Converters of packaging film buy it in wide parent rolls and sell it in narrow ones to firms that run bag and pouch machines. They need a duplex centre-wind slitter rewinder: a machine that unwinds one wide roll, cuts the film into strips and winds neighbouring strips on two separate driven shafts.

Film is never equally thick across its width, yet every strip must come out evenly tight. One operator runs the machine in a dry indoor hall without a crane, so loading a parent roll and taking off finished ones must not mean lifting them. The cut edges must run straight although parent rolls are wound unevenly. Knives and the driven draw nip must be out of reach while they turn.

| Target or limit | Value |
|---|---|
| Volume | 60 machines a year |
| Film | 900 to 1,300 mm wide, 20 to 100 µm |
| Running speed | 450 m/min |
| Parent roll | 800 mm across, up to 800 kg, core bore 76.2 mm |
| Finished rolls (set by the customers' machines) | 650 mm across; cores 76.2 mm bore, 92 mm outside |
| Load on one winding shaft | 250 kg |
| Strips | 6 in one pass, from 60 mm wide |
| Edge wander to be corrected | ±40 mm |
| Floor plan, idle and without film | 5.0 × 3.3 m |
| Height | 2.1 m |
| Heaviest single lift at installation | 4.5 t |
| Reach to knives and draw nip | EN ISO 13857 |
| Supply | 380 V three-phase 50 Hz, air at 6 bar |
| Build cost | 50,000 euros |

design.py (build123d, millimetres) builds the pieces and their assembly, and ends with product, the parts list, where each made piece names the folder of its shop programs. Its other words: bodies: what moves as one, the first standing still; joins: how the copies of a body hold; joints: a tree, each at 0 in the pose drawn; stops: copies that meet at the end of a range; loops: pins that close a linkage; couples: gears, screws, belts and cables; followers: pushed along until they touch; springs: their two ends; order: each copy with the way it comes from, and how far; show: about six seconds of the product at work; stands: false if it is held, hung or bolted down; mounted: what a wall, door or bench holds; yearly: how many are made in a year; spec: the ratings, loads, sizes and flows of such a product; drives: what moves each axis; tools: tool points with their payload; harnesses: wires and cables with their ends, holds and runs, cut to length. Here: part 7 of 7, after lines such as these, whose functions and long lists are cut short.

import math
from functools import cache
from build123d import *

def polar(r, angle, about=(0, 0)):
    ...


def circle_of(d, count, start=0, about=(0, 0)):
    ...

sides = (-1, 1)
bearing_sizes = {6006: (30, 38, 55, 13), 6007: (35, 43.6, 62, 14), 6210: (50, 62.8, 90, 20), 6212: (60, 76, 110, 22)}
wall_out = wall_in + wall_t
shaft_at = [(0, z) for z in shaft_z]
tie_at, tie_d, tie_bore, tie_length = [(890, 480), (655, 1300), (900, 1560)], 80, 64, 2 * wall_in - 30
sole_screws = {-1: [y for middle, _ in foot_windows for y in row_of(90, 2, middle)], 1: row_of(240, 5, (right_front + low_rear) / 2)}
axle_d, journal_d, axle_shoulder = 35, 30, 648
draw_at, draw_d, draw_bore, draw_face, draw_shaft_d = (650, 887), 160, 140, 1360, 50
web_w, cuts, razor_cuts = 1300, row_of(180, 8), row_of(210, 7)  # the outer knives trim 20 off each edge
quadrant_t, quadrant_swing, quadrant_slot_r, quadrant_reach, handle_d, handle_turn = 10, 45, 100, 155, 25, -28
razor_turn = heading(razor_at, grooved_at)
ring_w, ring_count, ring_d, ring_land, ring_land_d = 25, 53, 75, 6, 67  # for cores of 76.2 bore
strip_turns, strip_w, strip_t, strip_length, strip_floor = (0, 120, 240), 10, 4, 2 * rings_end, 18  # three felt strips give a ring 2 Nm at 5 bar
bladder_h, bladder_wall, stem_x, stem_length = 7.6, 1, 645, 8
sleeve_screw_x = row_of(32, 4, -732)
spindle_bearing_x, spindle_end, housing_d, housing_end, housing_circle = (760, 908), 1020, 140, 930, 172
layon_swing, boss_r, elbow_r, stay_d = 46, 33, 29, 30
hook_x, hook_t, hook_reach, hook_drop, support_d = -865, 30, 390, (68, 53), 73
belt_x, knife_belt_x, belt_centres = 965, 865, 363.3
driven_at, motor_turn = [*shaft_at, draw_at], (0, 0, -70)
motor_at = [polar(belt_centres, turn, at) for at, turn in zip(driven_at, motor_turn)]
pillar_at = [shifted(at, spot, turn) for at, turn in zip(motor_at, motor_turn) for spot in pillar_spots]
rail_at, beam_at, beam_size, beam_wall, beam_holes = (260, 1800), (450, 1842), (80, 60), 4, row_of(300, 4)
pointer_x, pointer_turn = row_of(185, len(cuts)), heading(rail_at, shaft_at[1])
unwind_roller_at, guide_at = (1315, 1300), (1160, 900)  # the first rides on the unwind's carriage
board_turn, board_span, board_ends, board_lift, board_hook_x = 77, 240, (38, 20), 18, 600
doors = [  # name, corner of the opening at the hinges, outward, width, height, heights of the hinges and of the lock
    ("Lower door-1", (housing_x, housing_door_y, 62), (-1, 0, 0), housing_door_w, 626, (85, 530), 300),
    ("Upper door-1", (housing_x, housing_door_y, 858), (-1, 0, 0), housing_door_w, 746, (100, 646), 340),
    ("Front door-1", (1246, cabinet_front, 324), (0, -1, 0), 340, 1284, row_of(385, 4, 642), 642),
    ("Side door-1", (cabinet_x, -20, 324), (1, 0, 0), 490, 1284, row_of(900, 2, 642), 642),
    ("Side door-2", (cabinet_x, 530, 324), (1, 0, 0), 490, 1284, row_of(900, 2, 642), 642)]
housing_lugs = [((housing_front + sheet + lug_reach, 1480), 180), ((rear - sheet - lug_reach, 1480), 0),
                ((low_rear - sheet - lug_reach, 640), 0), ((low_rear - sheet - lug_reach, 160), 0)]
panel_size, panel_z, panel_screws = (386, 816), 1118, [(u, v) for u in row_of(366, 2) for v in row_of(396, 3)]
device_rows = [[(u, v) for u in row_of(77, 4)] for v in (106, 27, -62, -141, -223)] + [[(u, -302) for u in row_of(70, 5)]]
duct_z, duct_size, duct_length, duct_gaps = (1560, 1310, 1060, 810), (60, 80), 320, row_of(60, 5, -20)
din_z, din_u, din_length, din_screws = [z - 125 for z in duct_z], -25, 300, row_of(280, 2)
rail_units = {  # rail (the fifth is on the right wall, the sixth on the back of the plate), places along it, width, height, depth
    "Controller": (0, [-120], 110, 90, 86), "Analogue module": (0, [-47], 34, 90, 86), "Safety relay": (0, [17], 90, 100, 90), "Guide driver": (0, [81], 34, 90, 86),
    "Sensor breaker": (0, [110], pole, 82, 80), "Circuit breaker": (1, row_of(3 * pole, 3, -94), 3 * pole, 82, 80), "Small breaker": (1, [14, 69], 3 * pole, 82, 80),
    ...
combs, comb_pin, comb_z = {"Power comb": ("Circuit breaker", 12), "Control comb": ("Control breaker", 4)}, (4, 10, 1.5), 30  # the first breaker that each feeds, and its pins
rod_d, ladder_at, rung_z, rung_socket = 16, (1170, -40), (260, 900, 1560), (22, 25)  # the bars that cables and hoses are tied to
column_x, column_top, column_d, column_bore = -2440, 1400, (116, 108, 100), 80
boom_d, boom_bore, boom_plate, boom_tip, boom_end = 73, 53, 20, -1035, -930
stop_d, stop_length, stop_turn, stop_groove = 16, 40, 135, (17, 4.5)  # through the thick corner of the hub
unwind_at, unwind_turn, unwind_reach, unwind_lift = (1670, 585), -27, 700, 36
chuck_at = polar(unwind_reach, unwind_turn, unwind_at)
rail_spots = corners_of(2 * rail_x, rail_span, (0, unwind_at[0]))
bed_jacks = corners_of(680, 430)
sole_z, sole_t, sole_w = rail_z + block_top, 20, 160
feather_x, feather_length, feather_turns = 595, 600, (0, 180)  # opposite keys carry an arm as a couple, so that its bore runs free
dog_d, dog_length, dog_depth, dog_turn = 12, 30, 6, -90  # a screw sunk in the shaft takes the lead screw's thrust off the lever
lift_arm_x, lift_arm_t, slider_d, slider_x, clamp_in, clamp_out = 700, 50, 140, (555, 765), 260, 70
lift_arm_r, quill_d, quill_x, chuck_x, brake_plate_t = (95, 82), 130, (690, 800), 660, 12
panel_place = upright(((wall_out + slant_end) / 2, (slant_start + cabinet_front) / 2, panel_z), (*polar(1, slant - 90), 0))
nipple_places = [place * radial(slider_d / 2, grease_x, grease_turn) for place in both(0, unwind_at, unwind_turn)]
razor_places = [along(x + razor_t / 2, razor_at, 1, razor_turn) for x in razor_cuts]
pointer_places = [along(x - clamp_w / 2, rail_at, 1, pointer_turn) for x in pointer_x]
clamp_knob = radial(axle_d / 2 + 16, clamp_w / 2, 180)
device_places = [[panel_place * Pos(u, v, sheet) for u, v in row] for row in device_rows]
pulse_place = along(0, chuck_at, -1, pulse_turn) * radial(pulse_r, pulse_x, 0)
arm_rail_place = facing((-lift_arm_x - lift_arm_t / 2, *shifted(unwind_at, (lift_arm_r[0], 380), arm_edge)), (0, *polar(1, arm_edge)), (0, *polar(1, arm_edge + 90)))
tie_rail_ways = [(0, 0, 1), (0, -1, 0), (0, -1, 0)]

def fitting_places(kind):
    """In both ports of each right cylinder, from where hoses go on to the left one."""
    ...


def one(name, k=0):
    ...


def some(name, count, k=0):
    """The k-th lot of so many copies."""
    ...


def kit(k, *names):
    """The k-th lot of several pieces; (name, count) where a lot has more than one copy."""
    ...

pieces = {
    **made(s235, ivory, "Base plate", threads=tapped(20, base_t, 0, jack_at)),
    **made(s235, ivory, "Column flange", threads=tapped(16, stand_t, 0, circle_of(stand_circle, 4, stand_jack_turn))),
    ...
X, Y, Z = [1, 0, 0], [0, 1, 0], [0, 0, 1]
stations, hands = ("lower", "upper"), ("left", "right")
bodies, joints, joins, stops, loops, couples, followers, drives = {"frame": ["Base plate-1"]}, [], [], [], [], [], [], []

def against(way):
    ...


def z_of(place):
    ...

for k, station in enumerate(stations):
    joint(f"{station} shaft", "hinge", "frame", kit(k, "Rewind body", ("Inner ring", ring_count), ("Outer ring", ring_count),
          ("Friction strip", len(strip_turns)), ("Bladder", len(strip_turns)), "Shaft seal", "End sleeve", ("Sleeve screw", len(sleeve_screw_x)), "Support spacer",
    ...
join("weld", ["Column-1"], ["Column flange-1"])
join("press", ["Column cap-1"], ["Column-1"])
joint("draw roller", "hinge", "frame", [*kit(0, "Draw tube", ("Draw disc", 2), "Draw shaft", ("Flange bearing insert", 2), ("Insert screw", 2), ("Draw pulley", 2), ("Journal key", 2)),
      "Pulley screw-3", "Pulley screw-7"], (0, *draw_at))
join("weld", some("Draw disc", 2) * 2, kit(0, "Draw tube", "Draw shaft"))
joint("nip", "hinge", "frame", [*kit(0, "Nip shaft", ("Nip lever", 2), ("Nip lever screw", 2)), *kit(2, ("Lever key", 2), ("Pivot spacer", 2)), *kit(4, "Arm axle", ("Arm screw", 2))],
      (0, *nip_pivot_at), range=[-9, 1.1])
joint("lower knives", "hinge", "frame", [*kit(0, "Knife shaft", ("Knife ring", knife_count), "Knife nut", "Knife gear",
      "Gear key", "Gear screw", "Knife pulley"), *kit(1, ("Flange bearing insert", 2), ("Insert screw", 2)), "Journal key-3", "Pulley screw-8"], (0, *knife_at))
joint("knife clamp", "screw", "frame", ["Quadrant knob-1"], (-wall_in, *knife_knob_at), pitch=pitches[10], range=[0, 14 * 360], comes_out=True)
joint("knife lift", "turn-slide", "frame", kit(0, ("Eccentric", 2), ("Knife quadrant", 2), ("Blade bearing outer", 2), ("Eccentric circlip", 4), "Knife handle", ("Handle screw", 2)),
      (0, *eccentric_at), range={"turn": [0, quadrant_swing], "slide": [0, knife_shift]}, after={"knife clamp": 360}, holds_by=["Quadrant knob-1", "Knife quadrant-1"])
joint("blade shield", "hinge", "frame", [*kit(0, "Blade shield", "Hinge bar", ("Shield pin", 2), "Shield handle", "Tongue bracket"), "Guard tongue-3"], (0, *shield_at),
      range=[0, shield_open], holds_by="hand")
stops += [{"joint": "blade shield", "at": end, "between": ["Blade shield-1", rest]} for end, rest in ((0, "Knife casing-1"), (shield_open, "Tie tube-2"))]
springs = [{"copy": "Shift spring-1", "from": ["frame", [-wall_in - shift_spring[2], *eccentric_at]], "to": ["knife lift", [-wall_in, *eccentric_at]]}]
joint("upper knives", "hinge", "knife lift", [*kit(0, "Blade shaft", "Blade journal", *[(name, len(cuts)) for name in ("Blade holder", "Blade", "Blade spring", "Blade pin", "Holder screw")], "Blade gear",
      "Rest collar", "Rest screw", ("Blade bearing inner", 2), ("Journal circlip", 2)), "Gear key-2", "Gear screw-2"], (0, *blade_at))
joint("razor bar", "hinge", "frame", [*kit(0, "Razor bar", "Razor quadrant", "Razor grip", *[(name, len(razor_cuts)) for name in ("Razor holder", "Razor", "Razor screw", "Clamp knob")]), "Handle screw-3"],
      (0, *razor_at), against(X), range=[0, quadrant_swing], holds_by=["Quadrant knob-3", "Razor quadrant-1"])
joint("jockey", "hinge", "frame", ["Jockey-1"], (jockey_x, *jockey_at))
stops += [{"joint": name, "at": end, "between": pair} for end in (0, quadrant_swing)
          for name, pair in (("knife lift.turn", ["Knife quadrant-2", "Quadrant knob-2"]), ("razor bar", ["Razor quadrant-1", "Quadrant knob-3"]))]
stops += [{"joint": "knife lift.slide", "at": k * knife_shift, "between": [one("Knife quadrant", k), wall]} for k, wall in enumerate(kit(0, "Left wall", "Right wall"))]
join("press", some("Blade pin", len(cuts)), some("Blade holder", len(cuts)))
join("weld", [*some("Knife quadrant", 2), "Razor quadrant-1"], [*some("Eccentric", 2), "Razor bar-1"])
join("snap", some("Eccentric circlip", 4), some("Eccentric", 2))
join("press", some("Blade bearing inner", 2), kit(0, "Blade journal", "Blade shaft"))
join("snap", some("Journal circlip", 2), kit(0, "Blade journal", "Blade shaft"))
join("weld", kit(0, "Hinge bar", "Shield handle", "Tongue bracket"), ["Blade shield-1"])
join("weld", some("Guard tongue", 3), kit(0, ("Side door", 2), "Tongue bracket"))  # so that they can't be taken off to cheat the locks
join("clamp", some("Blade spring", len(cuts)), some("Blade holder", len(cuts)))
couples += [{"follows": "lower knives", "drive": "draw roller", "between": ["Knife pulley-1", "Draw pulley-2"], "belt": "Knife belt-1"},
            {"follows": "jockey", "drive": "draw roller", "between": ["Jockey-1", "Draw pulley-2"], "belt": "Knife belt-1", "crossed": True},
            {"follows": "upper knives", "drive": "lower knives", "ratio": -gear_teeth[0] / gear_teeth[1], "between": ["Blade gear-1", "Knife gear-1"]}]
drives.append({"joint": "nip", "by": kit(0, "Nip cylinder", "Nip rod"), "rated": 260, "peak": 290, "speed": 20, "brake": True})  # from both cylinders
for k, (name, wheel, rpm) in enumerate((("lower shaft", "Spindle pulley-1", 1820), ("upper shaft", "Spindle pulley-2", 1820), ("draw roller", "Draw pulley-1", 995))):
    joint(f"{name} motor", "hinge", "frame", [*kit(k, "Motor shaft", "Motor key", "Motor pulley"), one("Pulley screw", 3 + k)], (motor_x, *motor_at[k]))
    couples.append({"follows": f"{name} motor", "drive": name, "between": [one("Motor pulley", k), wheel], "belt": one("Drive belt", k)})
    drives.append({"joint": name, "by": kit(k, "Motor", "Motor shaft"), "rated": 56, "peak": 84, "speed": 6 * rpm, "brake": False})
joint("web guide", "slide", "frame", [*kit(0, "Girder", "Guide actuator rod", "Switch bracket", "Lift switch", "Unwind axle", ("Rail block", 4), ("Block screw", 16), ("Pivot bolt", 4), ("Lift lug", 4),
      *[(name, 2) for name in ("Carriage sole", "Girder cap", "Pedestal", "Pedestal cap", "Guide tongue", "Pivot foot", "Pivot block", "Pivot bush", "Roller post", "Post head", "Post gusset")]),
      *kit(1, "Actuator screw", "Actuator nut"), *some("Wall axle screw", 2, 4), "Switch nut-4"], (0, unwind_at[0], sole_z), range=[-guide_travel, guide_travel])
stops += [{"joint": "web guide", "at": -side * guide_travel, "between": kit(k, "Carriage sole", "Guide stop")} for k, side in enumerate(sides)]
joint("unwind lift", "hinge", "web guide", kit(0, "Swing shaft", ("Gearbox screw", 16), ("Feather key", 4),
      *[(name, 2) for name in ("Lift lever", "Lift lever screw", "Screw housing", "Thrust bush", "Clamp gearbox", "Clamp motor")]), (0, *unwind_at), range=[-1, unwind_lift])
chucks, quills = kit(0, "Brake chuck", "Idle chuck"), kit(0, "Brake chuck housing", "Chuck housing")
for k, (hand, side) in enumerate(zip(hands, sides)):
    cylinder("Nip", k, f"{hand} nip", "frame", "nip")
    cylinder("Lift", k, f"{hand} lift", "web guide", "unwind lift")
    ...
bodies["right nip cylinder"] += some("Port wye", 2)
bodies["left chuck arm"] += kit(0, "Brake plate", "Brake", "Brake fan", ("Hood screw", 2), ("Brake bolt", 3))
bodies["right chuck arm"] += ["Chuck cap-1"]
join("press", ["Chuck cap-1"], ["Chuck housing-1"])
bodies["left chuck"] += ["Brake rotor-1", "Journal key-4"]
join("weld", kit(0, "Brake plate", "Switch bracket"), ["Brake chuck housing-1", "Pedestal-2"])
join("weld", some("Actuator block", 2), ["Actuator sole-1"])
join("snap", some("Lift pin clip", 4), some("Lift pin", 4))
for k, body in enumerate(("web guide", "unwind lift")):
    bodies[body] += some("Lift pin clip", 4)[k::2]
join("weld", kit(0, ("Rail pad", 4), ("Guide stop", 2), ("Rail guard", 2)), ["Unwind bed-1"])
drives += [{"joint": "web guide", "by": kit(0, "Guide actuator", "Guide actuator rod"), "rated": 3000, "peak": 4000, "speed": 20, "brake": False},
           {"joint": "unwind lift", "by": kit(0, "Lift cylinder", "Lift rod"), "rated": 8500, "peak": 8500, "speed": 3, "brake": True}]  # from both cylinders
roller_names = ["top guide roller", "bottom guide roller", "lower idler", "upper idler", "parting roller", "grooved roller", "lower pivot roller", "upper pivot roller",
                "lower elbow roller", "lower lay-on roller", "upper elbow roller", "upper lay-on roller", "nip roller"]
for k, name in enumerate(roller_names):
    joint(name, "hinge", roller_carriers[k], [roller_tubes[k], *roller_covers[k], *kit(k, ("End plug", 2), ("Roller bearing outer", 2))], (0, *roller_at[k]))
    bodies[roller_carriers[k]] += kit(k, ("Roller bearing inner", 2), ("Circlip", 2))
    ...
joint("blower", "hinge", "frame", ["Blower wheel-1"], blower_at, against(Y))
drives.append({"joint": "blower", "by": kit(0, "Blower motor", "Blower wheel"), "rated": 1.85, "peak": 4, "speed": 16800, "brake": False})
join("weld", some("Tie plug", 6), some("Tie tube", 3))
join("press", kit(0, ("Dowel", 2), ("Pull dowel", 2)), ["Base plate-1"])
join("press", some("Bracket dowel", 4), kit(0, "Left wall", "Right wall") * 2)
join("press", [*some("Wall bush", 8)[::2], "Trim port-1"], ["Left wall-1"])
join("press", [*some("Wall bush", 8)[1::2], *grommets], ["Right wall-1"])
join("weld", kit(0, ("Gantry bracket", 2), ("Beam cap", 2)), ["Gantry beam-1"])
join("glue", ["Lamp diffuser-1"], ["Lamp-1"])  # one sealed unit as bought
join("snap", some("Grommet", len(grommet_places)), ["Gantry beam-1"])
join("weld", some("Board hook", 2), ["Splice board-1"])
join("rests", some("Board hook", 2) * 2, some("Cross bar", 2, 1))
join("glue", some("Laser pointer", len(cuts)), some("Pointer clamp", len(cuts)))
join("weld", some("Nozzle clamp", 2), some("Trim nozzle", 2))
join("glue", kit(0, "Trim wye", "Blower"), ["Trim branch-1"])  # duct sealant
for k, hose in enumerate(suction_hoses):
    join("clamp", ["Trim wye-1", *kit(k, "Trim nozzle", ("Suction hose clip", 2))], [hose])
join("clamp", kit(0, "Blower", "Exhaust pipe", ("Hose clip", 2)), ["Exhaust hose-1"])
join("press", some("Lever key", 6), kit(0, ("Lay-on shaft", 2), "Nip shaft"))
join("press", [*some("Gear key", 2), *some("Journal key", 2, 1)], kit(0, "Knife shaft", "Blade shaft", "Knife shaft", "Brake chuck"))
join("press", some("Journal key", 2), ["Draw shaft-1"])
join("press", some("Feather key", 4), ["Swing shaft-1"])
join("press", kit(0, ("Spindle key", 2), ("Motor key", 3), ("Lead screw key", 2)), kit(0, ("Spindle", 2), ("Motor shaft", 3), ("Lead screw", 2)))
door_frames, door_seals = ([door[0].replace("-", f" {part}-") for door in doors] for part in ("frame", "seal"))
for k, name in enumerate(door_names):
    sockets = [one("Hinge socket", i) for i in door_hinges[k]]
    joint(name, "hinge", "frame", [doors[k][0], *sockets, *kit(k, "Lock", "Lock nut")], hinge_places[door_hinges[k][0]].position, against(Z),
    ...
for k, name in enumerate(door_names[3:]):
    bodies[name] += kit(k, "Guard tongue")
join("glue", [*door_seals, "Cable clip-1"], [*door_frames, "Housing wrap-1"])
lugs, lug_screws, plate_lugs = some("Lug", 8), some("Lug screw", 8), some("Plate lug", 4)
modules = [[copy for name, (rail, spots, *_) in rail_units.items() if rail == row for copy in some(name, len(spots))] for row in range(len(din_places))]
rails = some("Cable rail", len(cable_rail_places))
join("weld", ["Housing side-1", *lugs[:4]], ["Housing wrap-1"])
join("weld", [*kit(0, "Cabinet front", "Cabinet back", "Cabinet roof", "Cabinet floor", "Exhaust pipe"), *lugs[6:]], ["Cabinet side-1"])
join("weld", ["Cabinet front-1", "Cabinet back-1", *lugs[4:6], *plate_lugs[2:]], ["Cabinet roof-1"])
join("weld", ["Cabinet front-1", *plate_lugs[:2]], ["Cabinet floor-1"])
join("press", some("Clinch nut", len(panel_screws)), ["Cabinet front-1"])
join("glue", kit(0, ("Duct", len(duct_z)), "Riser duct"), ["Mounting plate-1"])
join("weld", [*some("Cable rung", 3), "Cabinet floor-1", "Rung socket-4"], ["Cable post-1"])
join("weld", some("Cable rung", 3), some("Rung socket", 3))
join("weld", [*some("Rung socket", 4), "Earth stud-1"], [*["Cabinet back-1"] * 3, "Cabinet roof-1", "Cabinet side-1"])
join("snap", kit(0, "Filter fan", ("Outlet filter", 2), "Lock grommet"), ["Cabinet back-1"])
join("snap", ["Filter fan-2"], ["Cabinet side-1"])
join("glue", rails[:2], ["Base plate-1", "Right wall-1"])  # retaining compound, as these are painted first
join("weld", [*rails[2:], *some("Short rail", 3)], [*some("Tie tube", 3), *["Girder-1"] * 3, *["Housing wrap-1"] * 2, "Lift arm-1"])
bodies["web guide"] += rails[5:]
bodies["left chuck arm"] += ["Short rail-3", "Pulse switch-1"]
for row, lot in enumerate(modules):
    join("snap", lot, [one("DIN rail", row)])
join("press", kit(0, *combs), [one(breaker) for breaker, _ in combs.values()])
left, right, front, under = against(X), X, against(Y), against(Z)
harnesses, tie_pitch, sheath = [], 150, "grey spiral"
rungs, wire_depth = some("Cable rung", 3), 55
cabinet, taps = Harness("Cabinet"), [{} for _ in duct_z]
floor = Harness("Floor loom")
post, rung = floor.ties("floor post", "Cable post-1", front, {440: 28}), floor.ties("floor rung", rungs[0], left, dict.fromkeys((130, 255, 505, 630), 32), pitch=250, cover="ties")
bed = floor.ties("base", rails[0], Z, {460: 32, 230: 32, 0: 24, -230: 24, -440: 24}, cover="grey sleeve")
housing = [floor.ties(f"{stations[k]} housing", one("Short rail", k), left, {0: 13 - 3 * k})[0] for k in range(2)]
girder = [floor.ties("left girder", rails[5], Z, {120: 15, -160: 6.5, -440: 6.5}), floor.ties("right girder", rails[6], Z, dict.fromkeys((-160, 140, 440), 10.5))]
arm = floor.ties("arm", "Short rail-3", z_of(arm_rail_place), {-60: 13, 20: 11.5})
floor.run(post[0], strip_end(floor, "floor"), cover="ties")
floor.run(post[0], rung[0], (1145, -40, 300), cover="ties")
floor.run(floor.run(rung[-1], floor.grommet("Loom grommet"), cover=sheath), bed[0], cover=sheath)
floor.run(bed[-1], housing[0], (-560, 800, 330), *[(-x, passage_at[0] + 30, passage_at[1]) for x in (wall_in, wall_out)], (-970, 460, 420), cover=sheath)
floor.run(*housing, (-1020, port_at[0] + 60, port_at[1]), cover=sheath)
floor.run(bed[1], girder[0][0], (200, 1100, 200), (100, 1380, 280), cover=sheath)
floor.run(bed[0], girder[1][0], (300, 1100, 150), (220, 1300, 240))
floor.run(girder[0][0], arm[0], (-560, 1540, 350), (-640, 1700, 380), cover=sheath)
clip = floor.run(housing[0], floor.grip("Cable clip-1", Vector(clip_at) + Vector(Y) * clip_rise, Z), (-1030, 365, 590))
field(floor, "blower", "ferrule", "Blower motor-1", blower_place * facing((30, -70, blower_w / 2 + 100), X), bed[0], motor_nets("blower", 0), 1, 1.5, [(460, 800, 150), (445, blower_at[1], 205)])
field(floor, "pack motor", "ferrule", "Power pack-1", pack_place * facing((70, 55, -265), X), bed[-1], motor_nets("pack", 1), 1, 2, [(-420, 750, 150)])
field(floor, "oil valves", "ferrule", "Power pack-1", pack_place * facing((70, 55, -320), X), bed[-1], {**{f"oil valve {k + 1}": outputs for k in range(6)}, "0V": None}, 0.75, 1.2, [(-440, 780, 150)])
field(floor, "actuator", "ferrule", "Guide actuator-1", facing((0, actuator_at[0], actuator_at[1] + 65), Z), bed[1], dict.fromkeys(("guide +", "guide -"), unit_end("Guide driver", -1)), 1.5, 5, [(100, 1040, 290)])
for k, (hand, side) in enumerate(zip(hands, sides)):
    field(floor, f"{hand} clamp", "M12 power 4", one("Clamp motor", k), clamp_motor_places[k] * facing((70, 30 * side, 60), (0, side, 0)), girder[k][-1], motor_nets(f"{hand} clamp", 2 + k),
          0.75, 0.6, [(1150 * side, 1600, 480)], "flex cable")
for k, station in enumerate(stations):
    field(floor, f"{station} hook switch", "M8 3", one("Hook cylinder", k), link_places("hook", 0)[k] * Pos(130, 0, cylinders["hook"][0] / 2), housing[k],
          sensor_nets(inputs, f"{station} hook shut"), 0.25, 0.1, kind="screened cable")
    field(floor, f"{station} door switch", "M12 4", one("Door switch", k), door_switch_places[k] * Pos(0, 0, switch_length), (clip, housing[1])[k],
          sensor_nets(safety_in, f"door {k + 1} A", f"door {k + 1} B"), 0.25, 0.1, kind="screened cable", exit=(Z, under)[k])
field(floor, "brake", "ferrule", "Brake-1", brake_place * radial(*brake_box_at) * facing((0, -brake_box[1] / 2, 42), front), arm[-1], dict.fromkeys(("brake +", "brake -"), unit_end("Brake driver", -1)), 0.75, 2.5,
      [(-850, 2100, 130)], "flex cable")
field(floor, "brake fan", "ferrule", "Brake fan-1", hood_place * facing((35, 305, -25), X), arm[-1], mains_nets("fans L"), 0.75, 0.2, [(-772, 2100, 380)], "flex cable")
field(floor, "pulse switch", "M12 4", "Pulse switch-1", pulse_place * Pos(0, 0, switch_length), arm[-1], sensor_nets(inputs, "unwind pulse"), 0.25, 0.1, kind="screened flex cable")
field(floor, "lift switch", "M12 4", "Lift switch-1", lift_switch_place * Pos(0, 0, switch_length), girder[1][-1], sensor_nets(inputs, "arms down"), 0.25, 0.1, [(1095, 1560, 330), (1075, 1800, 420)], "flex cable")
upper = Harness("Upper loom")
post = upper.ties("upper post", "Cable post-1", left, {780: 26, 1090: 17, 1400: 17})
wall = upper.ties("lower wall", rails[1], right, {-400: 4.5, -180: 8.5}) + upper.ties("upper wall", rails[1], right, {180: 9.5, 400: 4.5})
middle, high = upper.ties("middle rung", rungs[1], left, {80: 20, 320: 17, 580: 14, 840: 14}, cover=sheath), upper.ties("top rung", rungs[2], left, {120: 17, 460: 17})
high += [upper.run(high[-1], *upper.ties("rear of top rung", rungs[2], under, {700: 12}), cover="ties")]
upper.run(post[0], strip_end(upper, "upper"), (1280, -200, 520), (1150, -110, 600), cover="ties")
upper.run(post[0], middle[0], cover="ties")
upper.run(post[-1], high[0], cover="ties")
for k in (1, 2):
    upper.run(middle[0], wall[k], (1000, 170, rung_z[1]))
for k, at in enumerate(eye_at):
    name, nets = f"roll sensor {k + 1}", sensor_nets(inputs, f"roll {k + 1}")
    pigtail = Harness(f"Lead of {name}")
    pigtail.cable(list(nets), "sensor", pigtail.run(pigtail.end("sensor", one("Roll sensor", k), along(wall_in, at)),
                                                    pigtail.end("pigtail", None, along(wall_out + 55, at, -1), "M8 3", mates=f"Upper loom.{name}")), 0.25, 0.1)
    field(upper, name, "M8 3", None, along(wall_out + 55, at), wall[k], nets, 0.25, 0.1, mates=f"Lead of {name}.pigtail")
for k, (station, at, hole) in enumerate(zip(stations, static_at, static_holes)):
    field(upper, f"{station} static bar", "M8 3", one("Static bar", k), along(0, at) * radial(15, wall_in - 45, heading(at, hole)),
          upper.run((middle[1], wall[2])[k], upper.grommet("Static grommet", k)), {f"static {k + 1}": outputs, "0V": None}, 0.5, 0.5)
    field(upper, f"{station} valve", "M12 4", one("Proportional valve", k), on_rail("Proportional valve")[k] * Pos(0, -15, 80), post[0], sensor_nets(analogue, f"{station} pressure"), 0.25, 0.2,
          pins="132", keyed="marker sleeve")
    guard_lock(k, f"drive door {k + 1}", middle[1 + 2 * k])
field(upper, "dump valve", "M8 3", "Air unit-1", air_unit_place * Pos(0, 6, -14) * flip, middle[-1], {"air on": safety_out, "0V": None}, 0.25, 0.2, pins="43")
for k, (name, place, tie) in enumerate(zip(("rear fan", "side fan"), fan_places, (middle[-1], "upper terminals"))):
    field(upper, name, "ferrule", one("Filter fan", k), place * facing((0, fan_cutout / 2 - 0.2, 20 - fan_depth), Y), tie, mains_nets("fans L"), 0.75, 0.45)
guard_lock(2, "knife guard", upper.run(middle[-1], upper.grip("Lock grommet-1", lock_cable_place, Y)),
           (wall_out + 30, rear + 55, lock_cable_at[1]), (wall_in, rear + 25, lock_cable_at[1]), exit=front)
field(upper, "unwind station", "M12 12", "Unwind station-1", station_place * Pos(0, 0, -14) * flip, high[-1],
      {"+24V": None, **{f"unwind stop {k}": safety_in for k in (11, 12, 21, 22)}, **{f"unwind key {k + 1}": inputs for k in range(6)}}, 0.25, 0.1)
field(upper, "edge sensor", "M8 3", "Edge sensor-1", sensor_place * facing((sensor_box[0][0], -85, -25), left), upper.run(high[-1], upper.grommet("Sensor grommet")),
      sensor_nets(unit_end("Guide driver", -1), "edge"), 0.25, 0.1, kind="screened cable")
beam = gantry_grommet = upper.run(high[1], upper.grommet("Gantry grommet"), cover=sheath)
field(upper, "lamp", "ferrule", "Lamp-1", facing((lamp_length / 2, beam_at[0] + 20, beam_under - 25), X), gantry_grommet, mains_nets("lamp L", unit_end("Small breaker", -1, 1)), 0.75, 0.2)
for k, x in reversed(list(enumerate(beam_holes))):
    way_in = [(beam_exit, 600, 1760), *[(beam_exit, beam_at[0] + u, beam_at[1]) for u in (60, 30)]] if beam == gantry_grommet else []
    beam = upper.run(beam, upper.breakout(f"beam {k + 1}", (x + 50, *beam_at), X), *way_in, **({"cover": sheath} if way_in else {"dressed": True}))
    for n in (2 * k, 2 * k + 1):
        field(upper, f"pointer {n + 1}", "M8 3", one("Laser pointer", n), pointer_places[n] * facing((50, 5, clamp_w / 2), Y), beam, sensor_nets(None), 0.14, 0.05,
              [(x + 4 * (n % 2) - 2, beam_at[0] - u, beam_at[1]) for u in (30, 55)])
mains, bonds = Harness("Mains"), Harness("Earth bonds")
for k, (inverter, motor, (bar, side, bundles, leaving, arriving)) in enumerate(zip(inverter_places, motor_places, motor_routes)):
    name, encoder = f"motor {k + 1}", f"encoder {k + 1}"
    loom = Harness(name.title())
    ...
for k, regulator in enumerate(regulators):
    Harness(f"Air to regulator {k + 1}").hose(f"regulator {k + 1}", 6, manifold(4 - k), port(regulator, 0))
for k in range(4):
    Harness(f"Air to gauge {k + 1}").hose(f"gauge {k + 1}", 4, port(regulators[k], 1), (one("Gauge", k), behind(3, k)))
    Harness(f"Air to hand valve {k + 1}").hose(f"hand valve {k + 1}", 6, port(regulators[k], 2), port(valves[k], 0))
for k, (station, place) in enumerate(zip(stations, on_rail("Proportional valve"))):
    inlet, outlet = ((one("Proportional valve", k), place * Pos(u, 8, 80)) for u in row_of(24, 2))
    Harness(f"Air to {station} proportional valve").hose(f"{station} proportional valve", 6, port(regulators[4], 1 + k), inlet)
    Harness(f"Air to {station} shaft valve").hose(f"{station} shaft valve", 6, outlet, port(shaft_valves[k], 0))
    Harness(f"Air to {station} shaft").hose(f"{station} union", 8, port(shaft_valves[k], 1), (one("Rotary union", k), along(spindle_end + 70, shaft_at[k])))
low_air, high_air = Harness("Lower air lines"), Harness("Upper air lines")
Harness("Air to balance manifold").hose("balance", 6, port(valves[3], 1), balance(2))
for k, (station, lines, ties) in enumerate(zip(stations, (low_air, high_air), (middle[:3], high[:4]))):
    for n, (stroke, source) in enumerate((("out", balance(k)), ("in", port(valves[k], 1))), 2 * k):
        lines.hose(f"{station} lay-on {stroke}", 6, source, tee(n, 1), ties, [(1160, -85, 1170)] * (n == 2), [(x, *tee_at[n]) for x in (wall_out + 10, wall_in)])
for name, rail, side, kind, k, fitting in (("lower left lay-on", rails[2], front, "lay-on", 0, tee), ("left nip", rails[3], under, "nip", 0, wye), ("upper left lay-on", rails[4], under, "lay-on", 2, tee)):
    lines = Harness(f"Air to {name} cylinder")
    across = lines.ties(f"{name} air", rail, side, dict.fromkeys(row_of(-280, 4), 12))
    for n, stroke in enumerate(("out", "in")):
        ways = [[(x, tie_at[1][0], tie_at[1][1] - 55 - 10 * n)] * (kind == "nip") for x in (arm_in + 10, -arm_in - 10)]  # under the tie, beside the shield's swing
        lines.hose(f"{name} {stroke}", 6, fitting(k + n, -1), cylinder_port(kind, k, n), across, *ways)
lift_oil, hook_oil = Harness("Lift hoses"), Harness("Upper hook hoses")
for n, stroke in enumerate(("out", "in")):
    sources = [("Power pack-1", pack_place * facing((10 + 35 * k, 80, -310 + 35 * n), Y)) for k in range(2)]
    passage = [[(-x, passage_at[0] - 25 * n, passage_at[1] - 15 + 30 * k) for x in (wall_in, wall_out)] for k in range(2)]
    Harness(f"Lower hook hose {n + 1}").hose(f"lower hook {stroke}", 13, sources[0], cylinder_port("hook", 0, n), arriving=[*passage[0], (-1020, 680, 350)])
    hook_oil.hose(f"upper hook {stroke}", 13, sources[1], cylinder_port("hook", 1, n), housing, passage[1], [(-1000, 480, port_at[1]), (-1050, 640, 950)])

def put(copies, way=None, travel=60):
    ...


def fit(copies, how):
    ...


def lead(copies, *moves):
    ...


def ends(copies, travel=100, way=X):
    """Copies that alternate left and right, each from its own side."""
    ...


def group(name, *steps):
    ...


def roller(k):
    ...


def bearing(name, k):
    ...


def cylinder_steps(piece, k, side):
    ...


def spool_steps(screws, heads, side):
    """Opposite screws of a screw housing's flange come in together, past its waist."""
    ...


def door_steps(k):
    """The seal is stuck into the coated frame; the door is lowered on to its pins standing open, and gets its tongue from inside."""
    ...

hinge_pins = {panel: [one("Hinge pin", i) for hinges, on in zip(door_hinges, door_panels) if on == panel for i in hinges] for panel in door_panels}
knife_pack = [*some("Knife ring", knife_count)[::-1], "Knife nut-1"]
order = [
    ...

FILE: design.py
    *[step for k, station in enumerate(stations) for step in (
        group(f"{station} spindle", put(one("Spindle", k)), put(bearing("Spindle", 2 * k), right, 280), put(one("Spindle spacer", k), right, 260), put(one("Spindle housing", k), right, 290),
              put(bearing("Spindle", 2 * k + 1), right, 130), put(one("Spindle nut", k), right, 100)),
        put(f"@{station} spindle", right, 100), put(some("Spindle housing screw", 6, k), right, 45),
        group(f"{station} shaft", put(one("Rewind body", k)), put(one("Drive flange", k), right, 90), put(one("Shaft seal", k), right, 10),
              *[put(copy, (0, *polar(1, angle))) for name in ("Bladder", "Friction strip") for copy, angle in zip(some(name, len(strip_turns), k), strip_turns)],
              *[put(f"@ring {k * ring_count + i + 1}", left, 1600) for i in reversed(range(ring_count))],
              put(one("End sleeve", k), left, 250), put(some("Sleeve screw", len(sleeve_screw_x), k), front, 15), put(bearing("Support", 2 * k + 1), left, 90),
              put(kit(k, "Support spacer", "Support ring"), left, 90), put(bearing("Support", 2 * k), left, 30), put(one("Shaft nose", k), left, 20), put(one("Nose screw", k), left, 60)),
        put(f"@{station} shaft", left, 100), put(some("Drive flange screw", 6, k), left, 30))],

    # What runs in both walls is entered in the right one before the left one closes on it
    *[roller(k) for k in range(len(roller_names))],
    group("draw roller", put("Draw shaft-1"), *ends(some("Draw disc", 2), 400), put("Draw tube-1", left, 1600)),
    put("@draw roller", left, 1900), put("Knife apron-1", Y, 400),
    group("lower knives", put("Knife shaft-1"), *[put(copy, left, 1600) for copy in knife_pack], put("Gear key-1", Y, 20), put("Knife gear-1", right, 240), put("Gear screw-1", Z, 30)),
    *[group(f"blade {k + 1}", put(one("Blade holder", k)), put(one("Blade pin", k), right, 20), put(one("Blade", k), right, 20), fit(one("Blade spring", k), "opened")) for k in range(len(cuts))],
    *[group(f"{hand} eccentric", put(one("Eccentric", k)), put(one("Knife quadrant", k), (-side, 0, 0), 20), fit(one("Eccentric circlip", 2 * k), "opened"))
      for k, (hand, side) in enumerate(zip(hands, sides))],
    group("blade journal", put("Blade journal-1"), put(bearing("Blade", 0), left, 100), fit("Journal circlip-1", "opened")),
    group("upper knives", put("Blade shaft-1"), put("Rest collar-1", left, 1500), put("Rest screw-1", Z, 40),
          *[put(f"@blade {k + 1}", left, 1500) for k in reversed(range(len(cuts)))], put(some("Holder screw", len(cuts)), Z, 40),
          put("Gear key-2", Y, 20), put("Blade gear-1", right, 80), put("Gear screw-2", Z, 30), *ends(["@left eccentric", "@right eccentric"], 110),
          put(bearing("Blade", 1), right, 80), put("@blade journal", left, 180), fit(["Journal circlip-2", *some("Eccentric circlip", 4)[1::2]], "opened"),
          put("Knife handle-1", Y), *ends(some("Handle screw", 2), 40)),
    group("knives", put("@lower knives"), put("@upper knives", Z, 30)), put("@knives", left, 1900),
    group("nip", put("Nip shaft-1"), put(some("Lever key", 2, 2), Y, 20), *ends(some("Nip lever", 2), 120), put(some("Nip lever screw", 2), under, 30),
          put("@nip roller", front, 100), *ends(some("Arm screw", 2, 4), 50), *ends(some("Pivot spacer", 2, 2))),
    put(["@nip", "Knife casing-1"], left, 1900),
    *[group(f"razor {k + 1}", put(one("Razor holder", k)), put(one("Razor", k), left, 10), put(one("Razor screw", k), left, 15)) for k in range(len(razor_cuts))],
    group("razor bar", put("Razor bar-1"), put("Razor quadrant-1", left), put("Razor grip-1", right), put("Handle screw-3", left, 40),
          *[put(f"@razor {k + 1}", right, 1500) for k in range(len(razor_cuts))], put(some("Clamp knob", len(razor_cuts)), z_of(razor_places[0] * clamp_knob), 20)),
    put("@razor bar", left, 40),
    *[step for k, station in enumerate(stations) for step in (
        group(f"{station} lay-on", put(f"@{station} pivot roller"), put(some("Lever key", 2, k), Y, 20), *ends(some("Lay-on arm", 2, k), 200), put(some("Lay-on set screw", 2, k), Z, 40),
              put([f"@{station} elbow roller"], Z, 100), put([f"@{station} lay-on roller"], under, 100), put(one("Lay-on stay", k), Y),
              *ends(some("Arm screw", 4, k), 50), *ends(some("Pivot spacer", 2, k), 180), *ends(kit(k, ("Lay-on cylinder", 2), ("Lay-on rod", 2))), *ends(some("Stay pin", 2, k), 70),
              put(some("Port tee", 2, k), z_of(fitting_places("lay-on")[0]), 20)),
        put(f"@{station} lay-on", left, 110))],
    *[put(f"@{name}", left, 1600) for name in roller_names[2:5]], lead("@grooved roller", (0, *polar(6, razor_turn)), (-1600, 0, 0)), put(kit(0, ("Static bar", 2), "Nip bar"), left, 1600),
    group("left wall", put("Left wall-1"), put([*some("Wall bush", 8)[::2], "Nip post-1", *some("Lay-on post", 4)[::2], "Shift spring-1"], right), put("Trim port-1", left, 80),
          put("Left nip block-1", right), put(some("Nip block screw", 4)[::2], left, 100)),
    put("@left wall", left, 130), lead(kit(0, ("Pull dowel", 2), ("Wall bolt", len(sole_screws[-1]))), (0, 0, 70), (-400, 0, 0)),
    *[step for k, side in enumerate(sides) for step in (
        lead(some("Lay-on pin", 4)[k::2], (-300 * side, 0, 0), (0, 0, -40), (0, 900, 0)), lead(some("Guard screw", 4)[k::2], (-15 * side, 0, 0), (0, 500, 0)),
        lead(some("Guard screw", 4, 1)[k::2], (-15 * side, 0, 0), (0, 0, 900)), lead(one("Guard screw", 8 + k), (-70 * side, 0, 0), (0, 400, 0)),
        lead(one("Quadrant knob", k), (-70 * side, 0, 0), (0, 400, 0)))],
    group("shield", put("Blade shield-1"), put("Hinge bar-1", under, 30), put(kit(0, "Shield handle", "Tongue bracket"), Y, 20), put("Guard tongue-3", under, 20)),
    put("@shield", Z, 800), *ends(some("Shield pin", 2)),
    *[step for k, side in enumerate(sides) for step in (put(kit(k, "Nip cylinder", "Nip rod"), Z, 600),
                                                        put(one("Nip pin", 2 * k), (-side, 0, 0), 35), put(one("Nip pin", 2 * k + 1), (side, 0, 0), 33))],
    put(some("Port wye", 2), Z, 20),
    *[step for k in range(len(tie_at)) for step in (group(f"tie {k + 1}", put(one("Tie tube", k)), *ends(some("Tie plug", 2, k), 40), put(rails[2 + k], tie_rail_ways[k])),
                                                     put(f"@tie {k + 1}", Y, 250))],
    *ends(some("Tie screw", 6)),
    *ends(kit(0, ("Flange bearing", 4), ("Flange bearing insert", 4)), 230),
    *[put(some("Flange bearing screw", 4, k), (sides[k % 2], 0, 0), 45) for k in range(4)],
    *ends(some("Insert screw", 4), 15, Z),
    lead("Quadrant knob-3", (90, 0, 0), (0, -700, 0)),
    *ends(kit(0, ("Wall axle screw", 8), ("Axle screw", 6), ("Nip bar screw", 4))),
    put(some("Roll sensor", 4), left), put(some("Roll sensor screw", 8), left, 20),

    # Guide frame and gantry
    put(some("Guide bracket", 2), Y, 120), *[lead(some("Bracket screw", 14)[6 + k::2] + some("Bracket dowel", 4)[k::2], (-45 * side, 0, 0), (0, 500, 0)) for k, side in enumerate(sides)],
    put("Guard lock-3", under, 40), put(some("Shield lock screw", 2), right, 35), put("@bottom guide roller", Y, 100),
    group("splice board", put("Splice board-1"), put(some("Board hook", 2), (0, *polar(1, board_turn + 90))), put(some("Cross bar", 2, 1), right, 1500)),
    put("@splice board", Y, 150),
    group("edge sensor", put("Sensor arm-1"), put("Edge sensor-1", left, 20), put(some("Edge sensor screw", 2), right, 30), put("Cross bar-2", left, 100), put(one("Clamp knob", len(razor_cuts)), front, 20)),
    put("@edge sensor", Z, 80),
    *[group(f"pointer {k + 1}", put(one("Pointer clamp", k)), put(one("Laser pointer", k), (0, *polar(1, pointer_turn)), 20)) for k in range(len(cuts))],
    group("pointer rail", put("Cross bar-1"), *[put(f"@pointer {k + 1}", right, 1450) for k in range(len(cuts))],
          put(some("Thumb screw", len(cuts)), z_of(pointer_places[0] * clamp_knob), 20)),
    group("gantry", put("Gantry beam-1"), *ends(some("Beam cap", 2), 10), put(some("Gantry bracket", 2), under), put(some("Grommet", len(beam_holes)), front, 10), put(one("Grommet", len(beam_holes)), Y, 10),
          put(kit(0, "Lamp", "Lamp diffuser"), under), put(some("Lamp screw", 2), under, 15), put("@pointer rail", front, 80)),
    put("@gantry", Z, 120), *[lead(some("Bracket screw", 6)[k::2], (-45 * side, 0, 0), (0, 150, 150), (0, 0, 400)) for k, side in enumerate(sides)],
    *ends(kit(0, ("Bar screw", 8), ("Guide axle screw", 2)), 50),

    # Support hooks
    *[step for k, station in enumerate(stations) for step in (
        put(kit(k, "Hook stud", "Hook post"), left, 40), group(f"{station} hook", put(one("Support hook", k)), put(one("Hook bush", k), left, 40)),
        put(f"@{station} hook", left), put(one("End washer", k), left, 20), put(one("End screw", k), left, 30), *cylinder_steps("Hook", k, -1))],

    # Drives: the endless belts are laid slack over their pulleys and then tensioned
    put(["Journal key-2", "Journal key-3"], Y, 20), put(["Draw pulley-2", "Knife pulley-1"], right, 170),
    put("Jockey post-1", right, 40), put(kit(0, "Jockey", "Jockey hub"), right), put("Jockey screw-1", right, 65), fit("Knife belt-1", "wound"),
    put(kit(0, ("Spindle key", 2), "Journal key"), Y, 20), put(kit(0, ("Spindle pulley", 2), "Draw pulley"), right, 70), put([one("Pulley screw", k) for k in (0, 1, 2, 6, 7)], Z, 25),
    put(some("Motor pillar", len(pillar_at)), right, 40),
    *[step for k in range(len(motor_at)) for step in (
        group(f"motor {k + 1}", put(one("Motor plate", k)), put(kit(k, "Motor", "Motor shaft"), right, 100),
              *[lead(bolt, (32, 0, 0), (0, *out)) for bolt, out in zip(some("Motor bolt", 4, k), circle_of(300, 4, 45 + motor_turn[k]))],
              put(one("Motor key", k), Y, 20), put(one("Motor pulley", k), left, 70), put(one("Pulley screw", 3 + k), Z, 25)),
        put(f"@motor {k + 1}", right, 100))],
    put(some("Pillar screw", len(pillar_at)), right, 45), fit(some("Drive belt", 3), "wound"), put(kit(0, ("Rotary union", 2), ("Rotary union rotor", 2)), right, 20),

    # Housings and electrics
    group("housing", put("Housing wrap-1"), put("Housing side-1", left, 20), put([*lugs[:4], *door_frames[:2]], right, 20),
          put(hinge_pins["Housing side-1"], left, 20), put(kit(0, ("Short rail", 2), "Cable clip"), Y)),
    put("@housing", left, 330),
    *[lead(screw, (-130, 0, 0), (0, 650 - y, 0), (-300, 0, 0)) for screw, ((y, _), _) in zip(lug_screws, housing_lugs)],
    lead(rails[0], (0, 0, 230), (0, 900, 0)), lead(rails[1], (30, 0, 0), (0, -20, 0), (900, 0, 0)),
    put(["DIN rail-5", "Earth screw-1", "Window cover-1"], right, 20), put(some("DIN rail screw", 2, 4) + some("Cover screw", 2), right, 15), put(modules[4], right, 20),
    group("mounting plate", put("Mounting plate-1"), put(some("DIN rail", 4), front, 20), put(some("DIN rail screw", 8), front, 15),
          put("DIN rail-6", Y, 20), put(some("DIN rail screw", 2, 5), Y, 15)),
    *[group(f"rung {k + 1}", put(rung), put(one("Rung socket", k), Y, 30)) for k, rung in enumerate(rungs)],
    group("roof", put("Cabinet roof-1"), put([*lugs[4:6], *plate_lugs[2:]], under, 20)),
    group("cabinet", put("Cabinet side-1"), put([*lugs[6:], *door_frames[3:], "Cabinet floor-1", "Earth stud-1"], left, 20), put(plate_lugs[:2], Z, 20), put("Exhaust pipe-1", left),
          put("Cabinet front-1", left, 20), put(door_frames[2], Y, 20), put(some("Clinch nut", len(panel_screws)), against(z_of(panel_place)), 5),
          put(hinge_pins["Cabinet side-1"], right, 20), put(hinge_pins["Cabinet front-1"], front, 20),
          put("Cabinet back-1", left, 20), put("Cable post-1", left, 500), *[put(f"@rung {k + 1}", Z, 1700 - z) for k, z in enumerate(rung_z)], put("Rung socket-4", Z, 30), put("@roof", Z),
          lead("@mounting plate", (-360, 0, 0), (0, 30, 0), (-600, 0, 0)),
          *[lead(some("Plate screw", 2, k), (0, -100, 0), (0, 0, rise), (0, -300, 0)) for k, rise in enumerate((400, -100))]),
    put("@cabinet", right, 950), lead(lug_screws[4:6], (30, 0, 0), (0, 0, -80), (900, 0, 0)), lead(lug_screws[6:], (0, 0, 40), (-20, 0, 300), (120, 0, 0)),
    lead(kit(0, ("Inverter", 3), "Power supply"), (0, 100, 0), (500, 0, 0)), lead(some("Inverter screw", 6), (0, 200, 0), (500, 0, 0)),
    lead(some("Duct", len(duct_z)), (0, -100, 0), (46, 0, 0), (0, -300, 0)), lead("Riser duct-1", (0, -100, 0), (-70, 0, 0), (0, -300, 0)),
    *[lead(copy, (0, -100, 0), (-u * 0.6, 0, 0), (0, -300, 0)) for name, (rail, spots, *_) in rail_units.items() if rail < len(din_z) for copy, u in zip(some(name, len(spots)), spots)],
    lead(kit(0, *combs), (0, 0, comb_pin[1] + 2), (0, -100, 0), (40, 0, 0), (0, -300, 0)),
    lead("Isolator-1", (-25, 0, 0), (0, -110, 0), (-150, 0, 0), (0, -300, 0)), put(["Isolator handle-1", "Mains gland-1"], right, 20),
    lead("Gland nut-1", (-190, 0, 0), (0, 0, 400), (0, -400, 0)), lead("Earth nut-1", (-190, 0, 0), (0, -400, 0)),
    put(kit(0, "Filter fan", "Lock grommet", "Air unit", "Unwind station"), Y, 140), put("Filter fan-2", right, 140), lead(some("Neck nut", 2), (0, -100, 0), (900, 0, 0)),
    lead(some("Door switch", 2), (20, 0, 0), (0, 100, 0), (-300, 0, 0)), put(some("Switch nut", 2), left, 25),
    lead("Door switch-3", (0, 20, 0), (-100, 0, 0), (0, -300, 0)), put("Switch nut-3", front, 25),
    lead(some("Guard lock", 2), (-5, 0, 0), (0, -100, 0), (300, 0, 0)), put(some("Door lock screw", 4), right, 25),
    put("Exhaust hose-1", front, 130), fit(some("Hose clip", 2), "opened"),

    group("control panel", put("Control panel-1"), put(kit(0, "Touchscreen", "Touchscreen glass"), z_of(panel_place)), put(some("Screen screw", 4), against(z_of(panel_place)), 15),
          put(kit(0, ("Start button", 2), ("Stop button", 2), ("Jog button", 3), "Emergency stop", ("Hand valve", 4), ("Shaft valve", 2), ("Gauge", 4), ("Regulator", 5), ("Selector switch", 2)), z_of(panel_place)),
          put(some("Device nut", sum(map(len, device_rows))), against(z_of(panel_place)))),
    put("@control panel", z_of(panel_place)), put(some("Panel screw", len(panel_screws)), z_of(panel_place), 15),
    *[step for k in range(len(doors)) for step in door_steps(k)], put(some("Outlet filter", 2), Y, 140),

    # Unwind
    group("unwind bed", put("Unwind bed-1"), put(kit(0, ("Rail pad", 4), ("Guide stop", 2), ("Rail guard", 2)), Z, 20), put(some("Rail", 4), Z, 20), put(some("Rail screw", 16), Z, 50),
          put(some("Rail block", 2), left, 200), put(some("Rail block", 2, 1), right, 200)),
    put("@unwind bed", Y, 100), put(some("Bed jack nut", len(bed_jacks)), Z), put(some("Bed jack bolt", len(bed_jacks)), Z, 80),
    group("carriage", put("Girder-1"), *ends(some("Girder cap", 2), 20), put(some("Carriage sole", 2), under, 20), put(some("Pedestal", 2), Z, 20), put(some("Pedestal cap", 2), Z, 20),
          put(kit(0, ("Lift lug", 4), "Switch bracket"), Y, 20), put([*some("Guide tongue", 2), *some("Post gusset", 2), *rails[5:7]], front, 20), put(rails[7], Y),
          put(some("Roller post", 2), front, 20), put(some("Post head", 2), Z, 20), put("@top guide roller", Z, 100), *ends(some("Wall axle screw", 2, 4)),
          put("Lift switch-1", right), put("Switch nut-4", left, 20)),
    put("@carriage", Z, 100), *[lead(some("Block screw", 4, k), (0, 0, rise), (0, 900, 0)) for k, rise in enumerate((400, 40) * 2)],
    group("guide actuator", put("Actuator sole-1"), put(some("Actuator block", 2), Z, 20), put(kit(0, "Guide actuator", "Guide actuator rod"), left),
          put("Actuator screw-1", Y), put("Actuator nut-1", front, 30)),
    lead("@guide actuator", (60, 0, 0), (0, 0, 100)), put(some("Foot bolt", 2, 4), Z, 32), put("Actuator screw-2", Z), put("Actuator nut-2", under, 30),
    *[step for k, (hand, out) in enumerate(zip(hands, (left, right))) for step in (
        group(f"{hand} chuck arm", put(one("Lift arm", k)), put([one("Lift arm hub", k), quills[k]], out, 220),
              *[put("Brake plate-1", out, 20), put("Short rail-3", z_of(arm_rail_place)), put("Pulse switch-1", z_of(pulse_place), 130)] * (hand == "left"),
              put(bearing("Chuck", 2 * k), against(out), 30), put(chucks[k], against(out), 270), put(one("Chuck spacer", k), out, 190),
              put(bearing("Chuck", 2 * k + 1), out, 180), put(one("Chuck nut", k), out, 160),
              put(one("Lead nut", k), against(out)), put(some("Lead nut screw", 8)[k::2], against(out), 30), put(one("Grease nipple", k), z_of(nipple_places[k]), 10)),
        group(f"{hand} screw housing", put(one("Screw housing", k)), put(one("Thrust bush", k), against(out))),
        group(f"{hand} lift lever", put(one("Lift lever", k)), put(one("Lead screw", k), out, 470), put(f"@{hand} screw housing", out, 170),
              *spool_steps(some("Gearbox screw", 8)[k::2], sides[k], sides[k])),
        group(f"{hand} pivot block", put(one("Pivot foot", k)), put(one("Pivot block", k), Z, 20), put(one("Pivot bush", k), against(out), 70)))],
    group("swing frame", put("Swing shaft-1"), *[put(some("Feather key", 2, k), (0, *polar(1, unwind_turn + turn)), 30) for k, turn in enumerate(feather_turns)],
          *ends(["@left chuck arm", "@right chuck arm"], 400),
          *ends(["@left lift lever", "@right lift lever"], 520), put(some("Lift lever screw", 2), (0, *polar(1, unwind_turn + dog_turn)), 40), *ends(["@left pivot block", "@right pivot block"], 70)),
    put("@swing frame", Z, 100),
    *[step for k, side in enumerate(sides) for step in (
        lead(some("Pivot bolt", 2, k), (0, 0, 45), (900 * side, 0, 0)), put(one("Lead screw key", k), Y, 15),
        put(kit(k, "Clamp gearbox", "Clamp motor", "Clamp gearbox sleeve"), (side, 0, 0), 150),
        *spool_steps(some("Gearbox screw", 8, 1)[k::2], -side, side))],
    *ends(some("Stop collar", 2), 25, left), put(some("Collar pin", 2), front, 45),
    put("Journal key-4", Y, 20), put(kit(0, "Brake", "Brake rotor", "Brake fan"), left, 220), put(some("Brake bolt", 3), right, 30),
    lead(some("Hood screw", 2), (52, 0, 0), (0, 600, 0)), put("Chuck cap-1", right, 40),
    *[step for k, side in enumerate(sides) for step in (put(kit(k, "Lift cylinder", "Lift rod"), Y, 120), put(some("Lift pin", 2, k), (side, 0, 0), 70))],
    fit(some("Lift pin clip", 4), "opened"),

    # Unloading stand
    group("column", put("Column flange-1"), put("Column-1", Z, 20), put("Column cap-1", Z, 30)),
    *[step for k, station in enumerate(stations) for step in (
        group(f"{station} arm", put(one("Unloading arm", k)), put(one("Unloading arm plate", k), left, 30), put(one("Unloading arm tip", k), right)),
        group(f"{station} swivel", put(one("Swivel hub", k)), put(one(f"{station.title()} swivel bush"), Z, 160), put(f"@{station} arm", right, 20), put(some("Unloading arm screw", 4, k), right, 40)))],
    group("stand", put("Stand plate-1"), put("@column", Z, 20), put(kit(0, ("Column bolt", 4), ("Plumbing nut", 4)), Z, 45), put(some("Plumbing bolt", 4), Z, 75),
          put("@lower swivel", Z, 1000), put("@upper swivel", Z, 230), put(some("Swivel stop", 2), (*polar(1, stop_turn), 0), 50), put(kit(0, ("Detent", 2), ("Detent pin", 2)), Y, 35),
          put(some("Grease nipple", 2, 1), Y, 10)),
    put("@stand", left, 100)]

product = {
    "name": "Duplex centre-wind slitter rewinder",
    "yearly": 60,
    "pieces": pieces, "bodies": bodies, "joins": joins, "joints": joints, "stops": stops, "loops": loops, "couples": couples, "followers": followers, "springs": springs, "drives": drives,
    "tools": [*[{"on": one("Rewind body", k), "at": [0, *at], "payload_kg": 300} for k, at in enumerate(shaft_at)],
              *[{"on": chuck, "at": [side * (chuck_x - 30), *chuck_at], "payload_kg": 450} for chuck, side in zip(chucks, sides)]],
    "stands": False, "mounted": ["Base plate-1", "Unwind bed-1", "Stand plate-1"],  # all three are anchored to the floor
    "order": order, "harnesses": harnesses,
    "show": [
        {"move": {"left chuck arm": 60, "right chuck arm": 60, "lower hook": hook_drop[0], "upper hook": hook_drop[1], "razor bar": quadrant_swing}, "seconds": 1},
        {"move": {"unwind lift": unwind_lift, "lower unloading arm": 60, "upper unloading arm": 45, "nip": 1.1}, "seconds": 1},
        {"move": {"lower shaft": -1080, "upper shaft": -1080, "draw roller": 720, "blower": 2160, "left chuck": 360, "right chuck": 360, "web guide": 30,
                  "lower support ring": 1080, "upper support ring": 1080, "lower lay-on": layon_swing, "upper lay-on": layon_swing,
                  **{name: -1440 if name in ("bottom guide roller", "lower idler", "parting roller", "nip roller") else 1440 for name in roller_names}}, "seconds": 2.8, "steady": True},
        {"move": {"lower unloading arm": 0, "upper unloading arm": 0, "web guide": 0, "nip": -9}, "seconds": 0.8},
        {"move": {"lower hook": 0, "upper hook": 0, "unwind lift": 0}, "seconds": 0.8}],
    "spec": {
        "size": [4380, 2880, 1872],
        "grams": 4700000,
        "volts": 380, "watts": 19000,
        "work": [{"drive": "left lift rod", "by": "fluid", "out": "unwind lift", "travel": unwind_lift, "newtons": 3500000, "rated": 19200},  # half of the arms and a 900 kg roll, at 50 bar
                 {"drive": "left nip rod", "by": "fluid", "out": "nip", "travel": 10, "newtons": 90000, "rated": 1180},  # 1 N a mm of web from both, at 6 bar
                 {"drive": "left lead screw", "by": "motor", "out": "left chuck arm", "travel": clamp_in + clamp_out, "newtons": 4000, "rated": 15000}],
        "loads": [*[{"joint": f"{station} shaft", "newton_metres": 56} for station in stations],
                  *[{"on": one("Unloading arm", k), "newtons": 3000, "way": under, "at": [(column_x + boom_end) / 2, *at]} for k, at in enumerate(shaft_at)]],
        "flows": [{"of": "air", "bar": 6, "in": [spindle_end + 66, *at], "out": [stem_x - 60, *polar(strip_floor + bladder_h / 2, strip_turns[0], at)], "bore": 4}
                  for at in shaft_at],  # union, spindle, body, stem, bladder
        "mates": [["Motor plate-1", "IEC 132 B5 bell"], ["Rail pad-1", "rail bed 30"],
                  ["Carriage sole-1", "flange block 30 table", [*rail_spots[0], sole_z], under],
                  ["Right wall-1", "UCF 207 frame", [wall_out, *draw_at], right],
                  ["End plug-4", "housing seat 6006", [axle_shoulder, *guide_at], right],
                  ["Guide axle-1", "shaft seat 6006", [axle_shoulder, *guide_at], right],
                  ["Chuck housing-1", "housing seat 6210", [quill_x[1] - bearing_sizes[6210][3], *chuck_at], right],
                  ["Spindle-1", "keyed shaft 45", [belt_x, *shaft_at[0]], right],
                  ["Spindle-1", "G1/4 port", [spindle_end, *shaft_at[0]], right],
                  ["Control panel-1", "22 hole", list(device_places[0][0].position), z_of(panel_place)]]}}
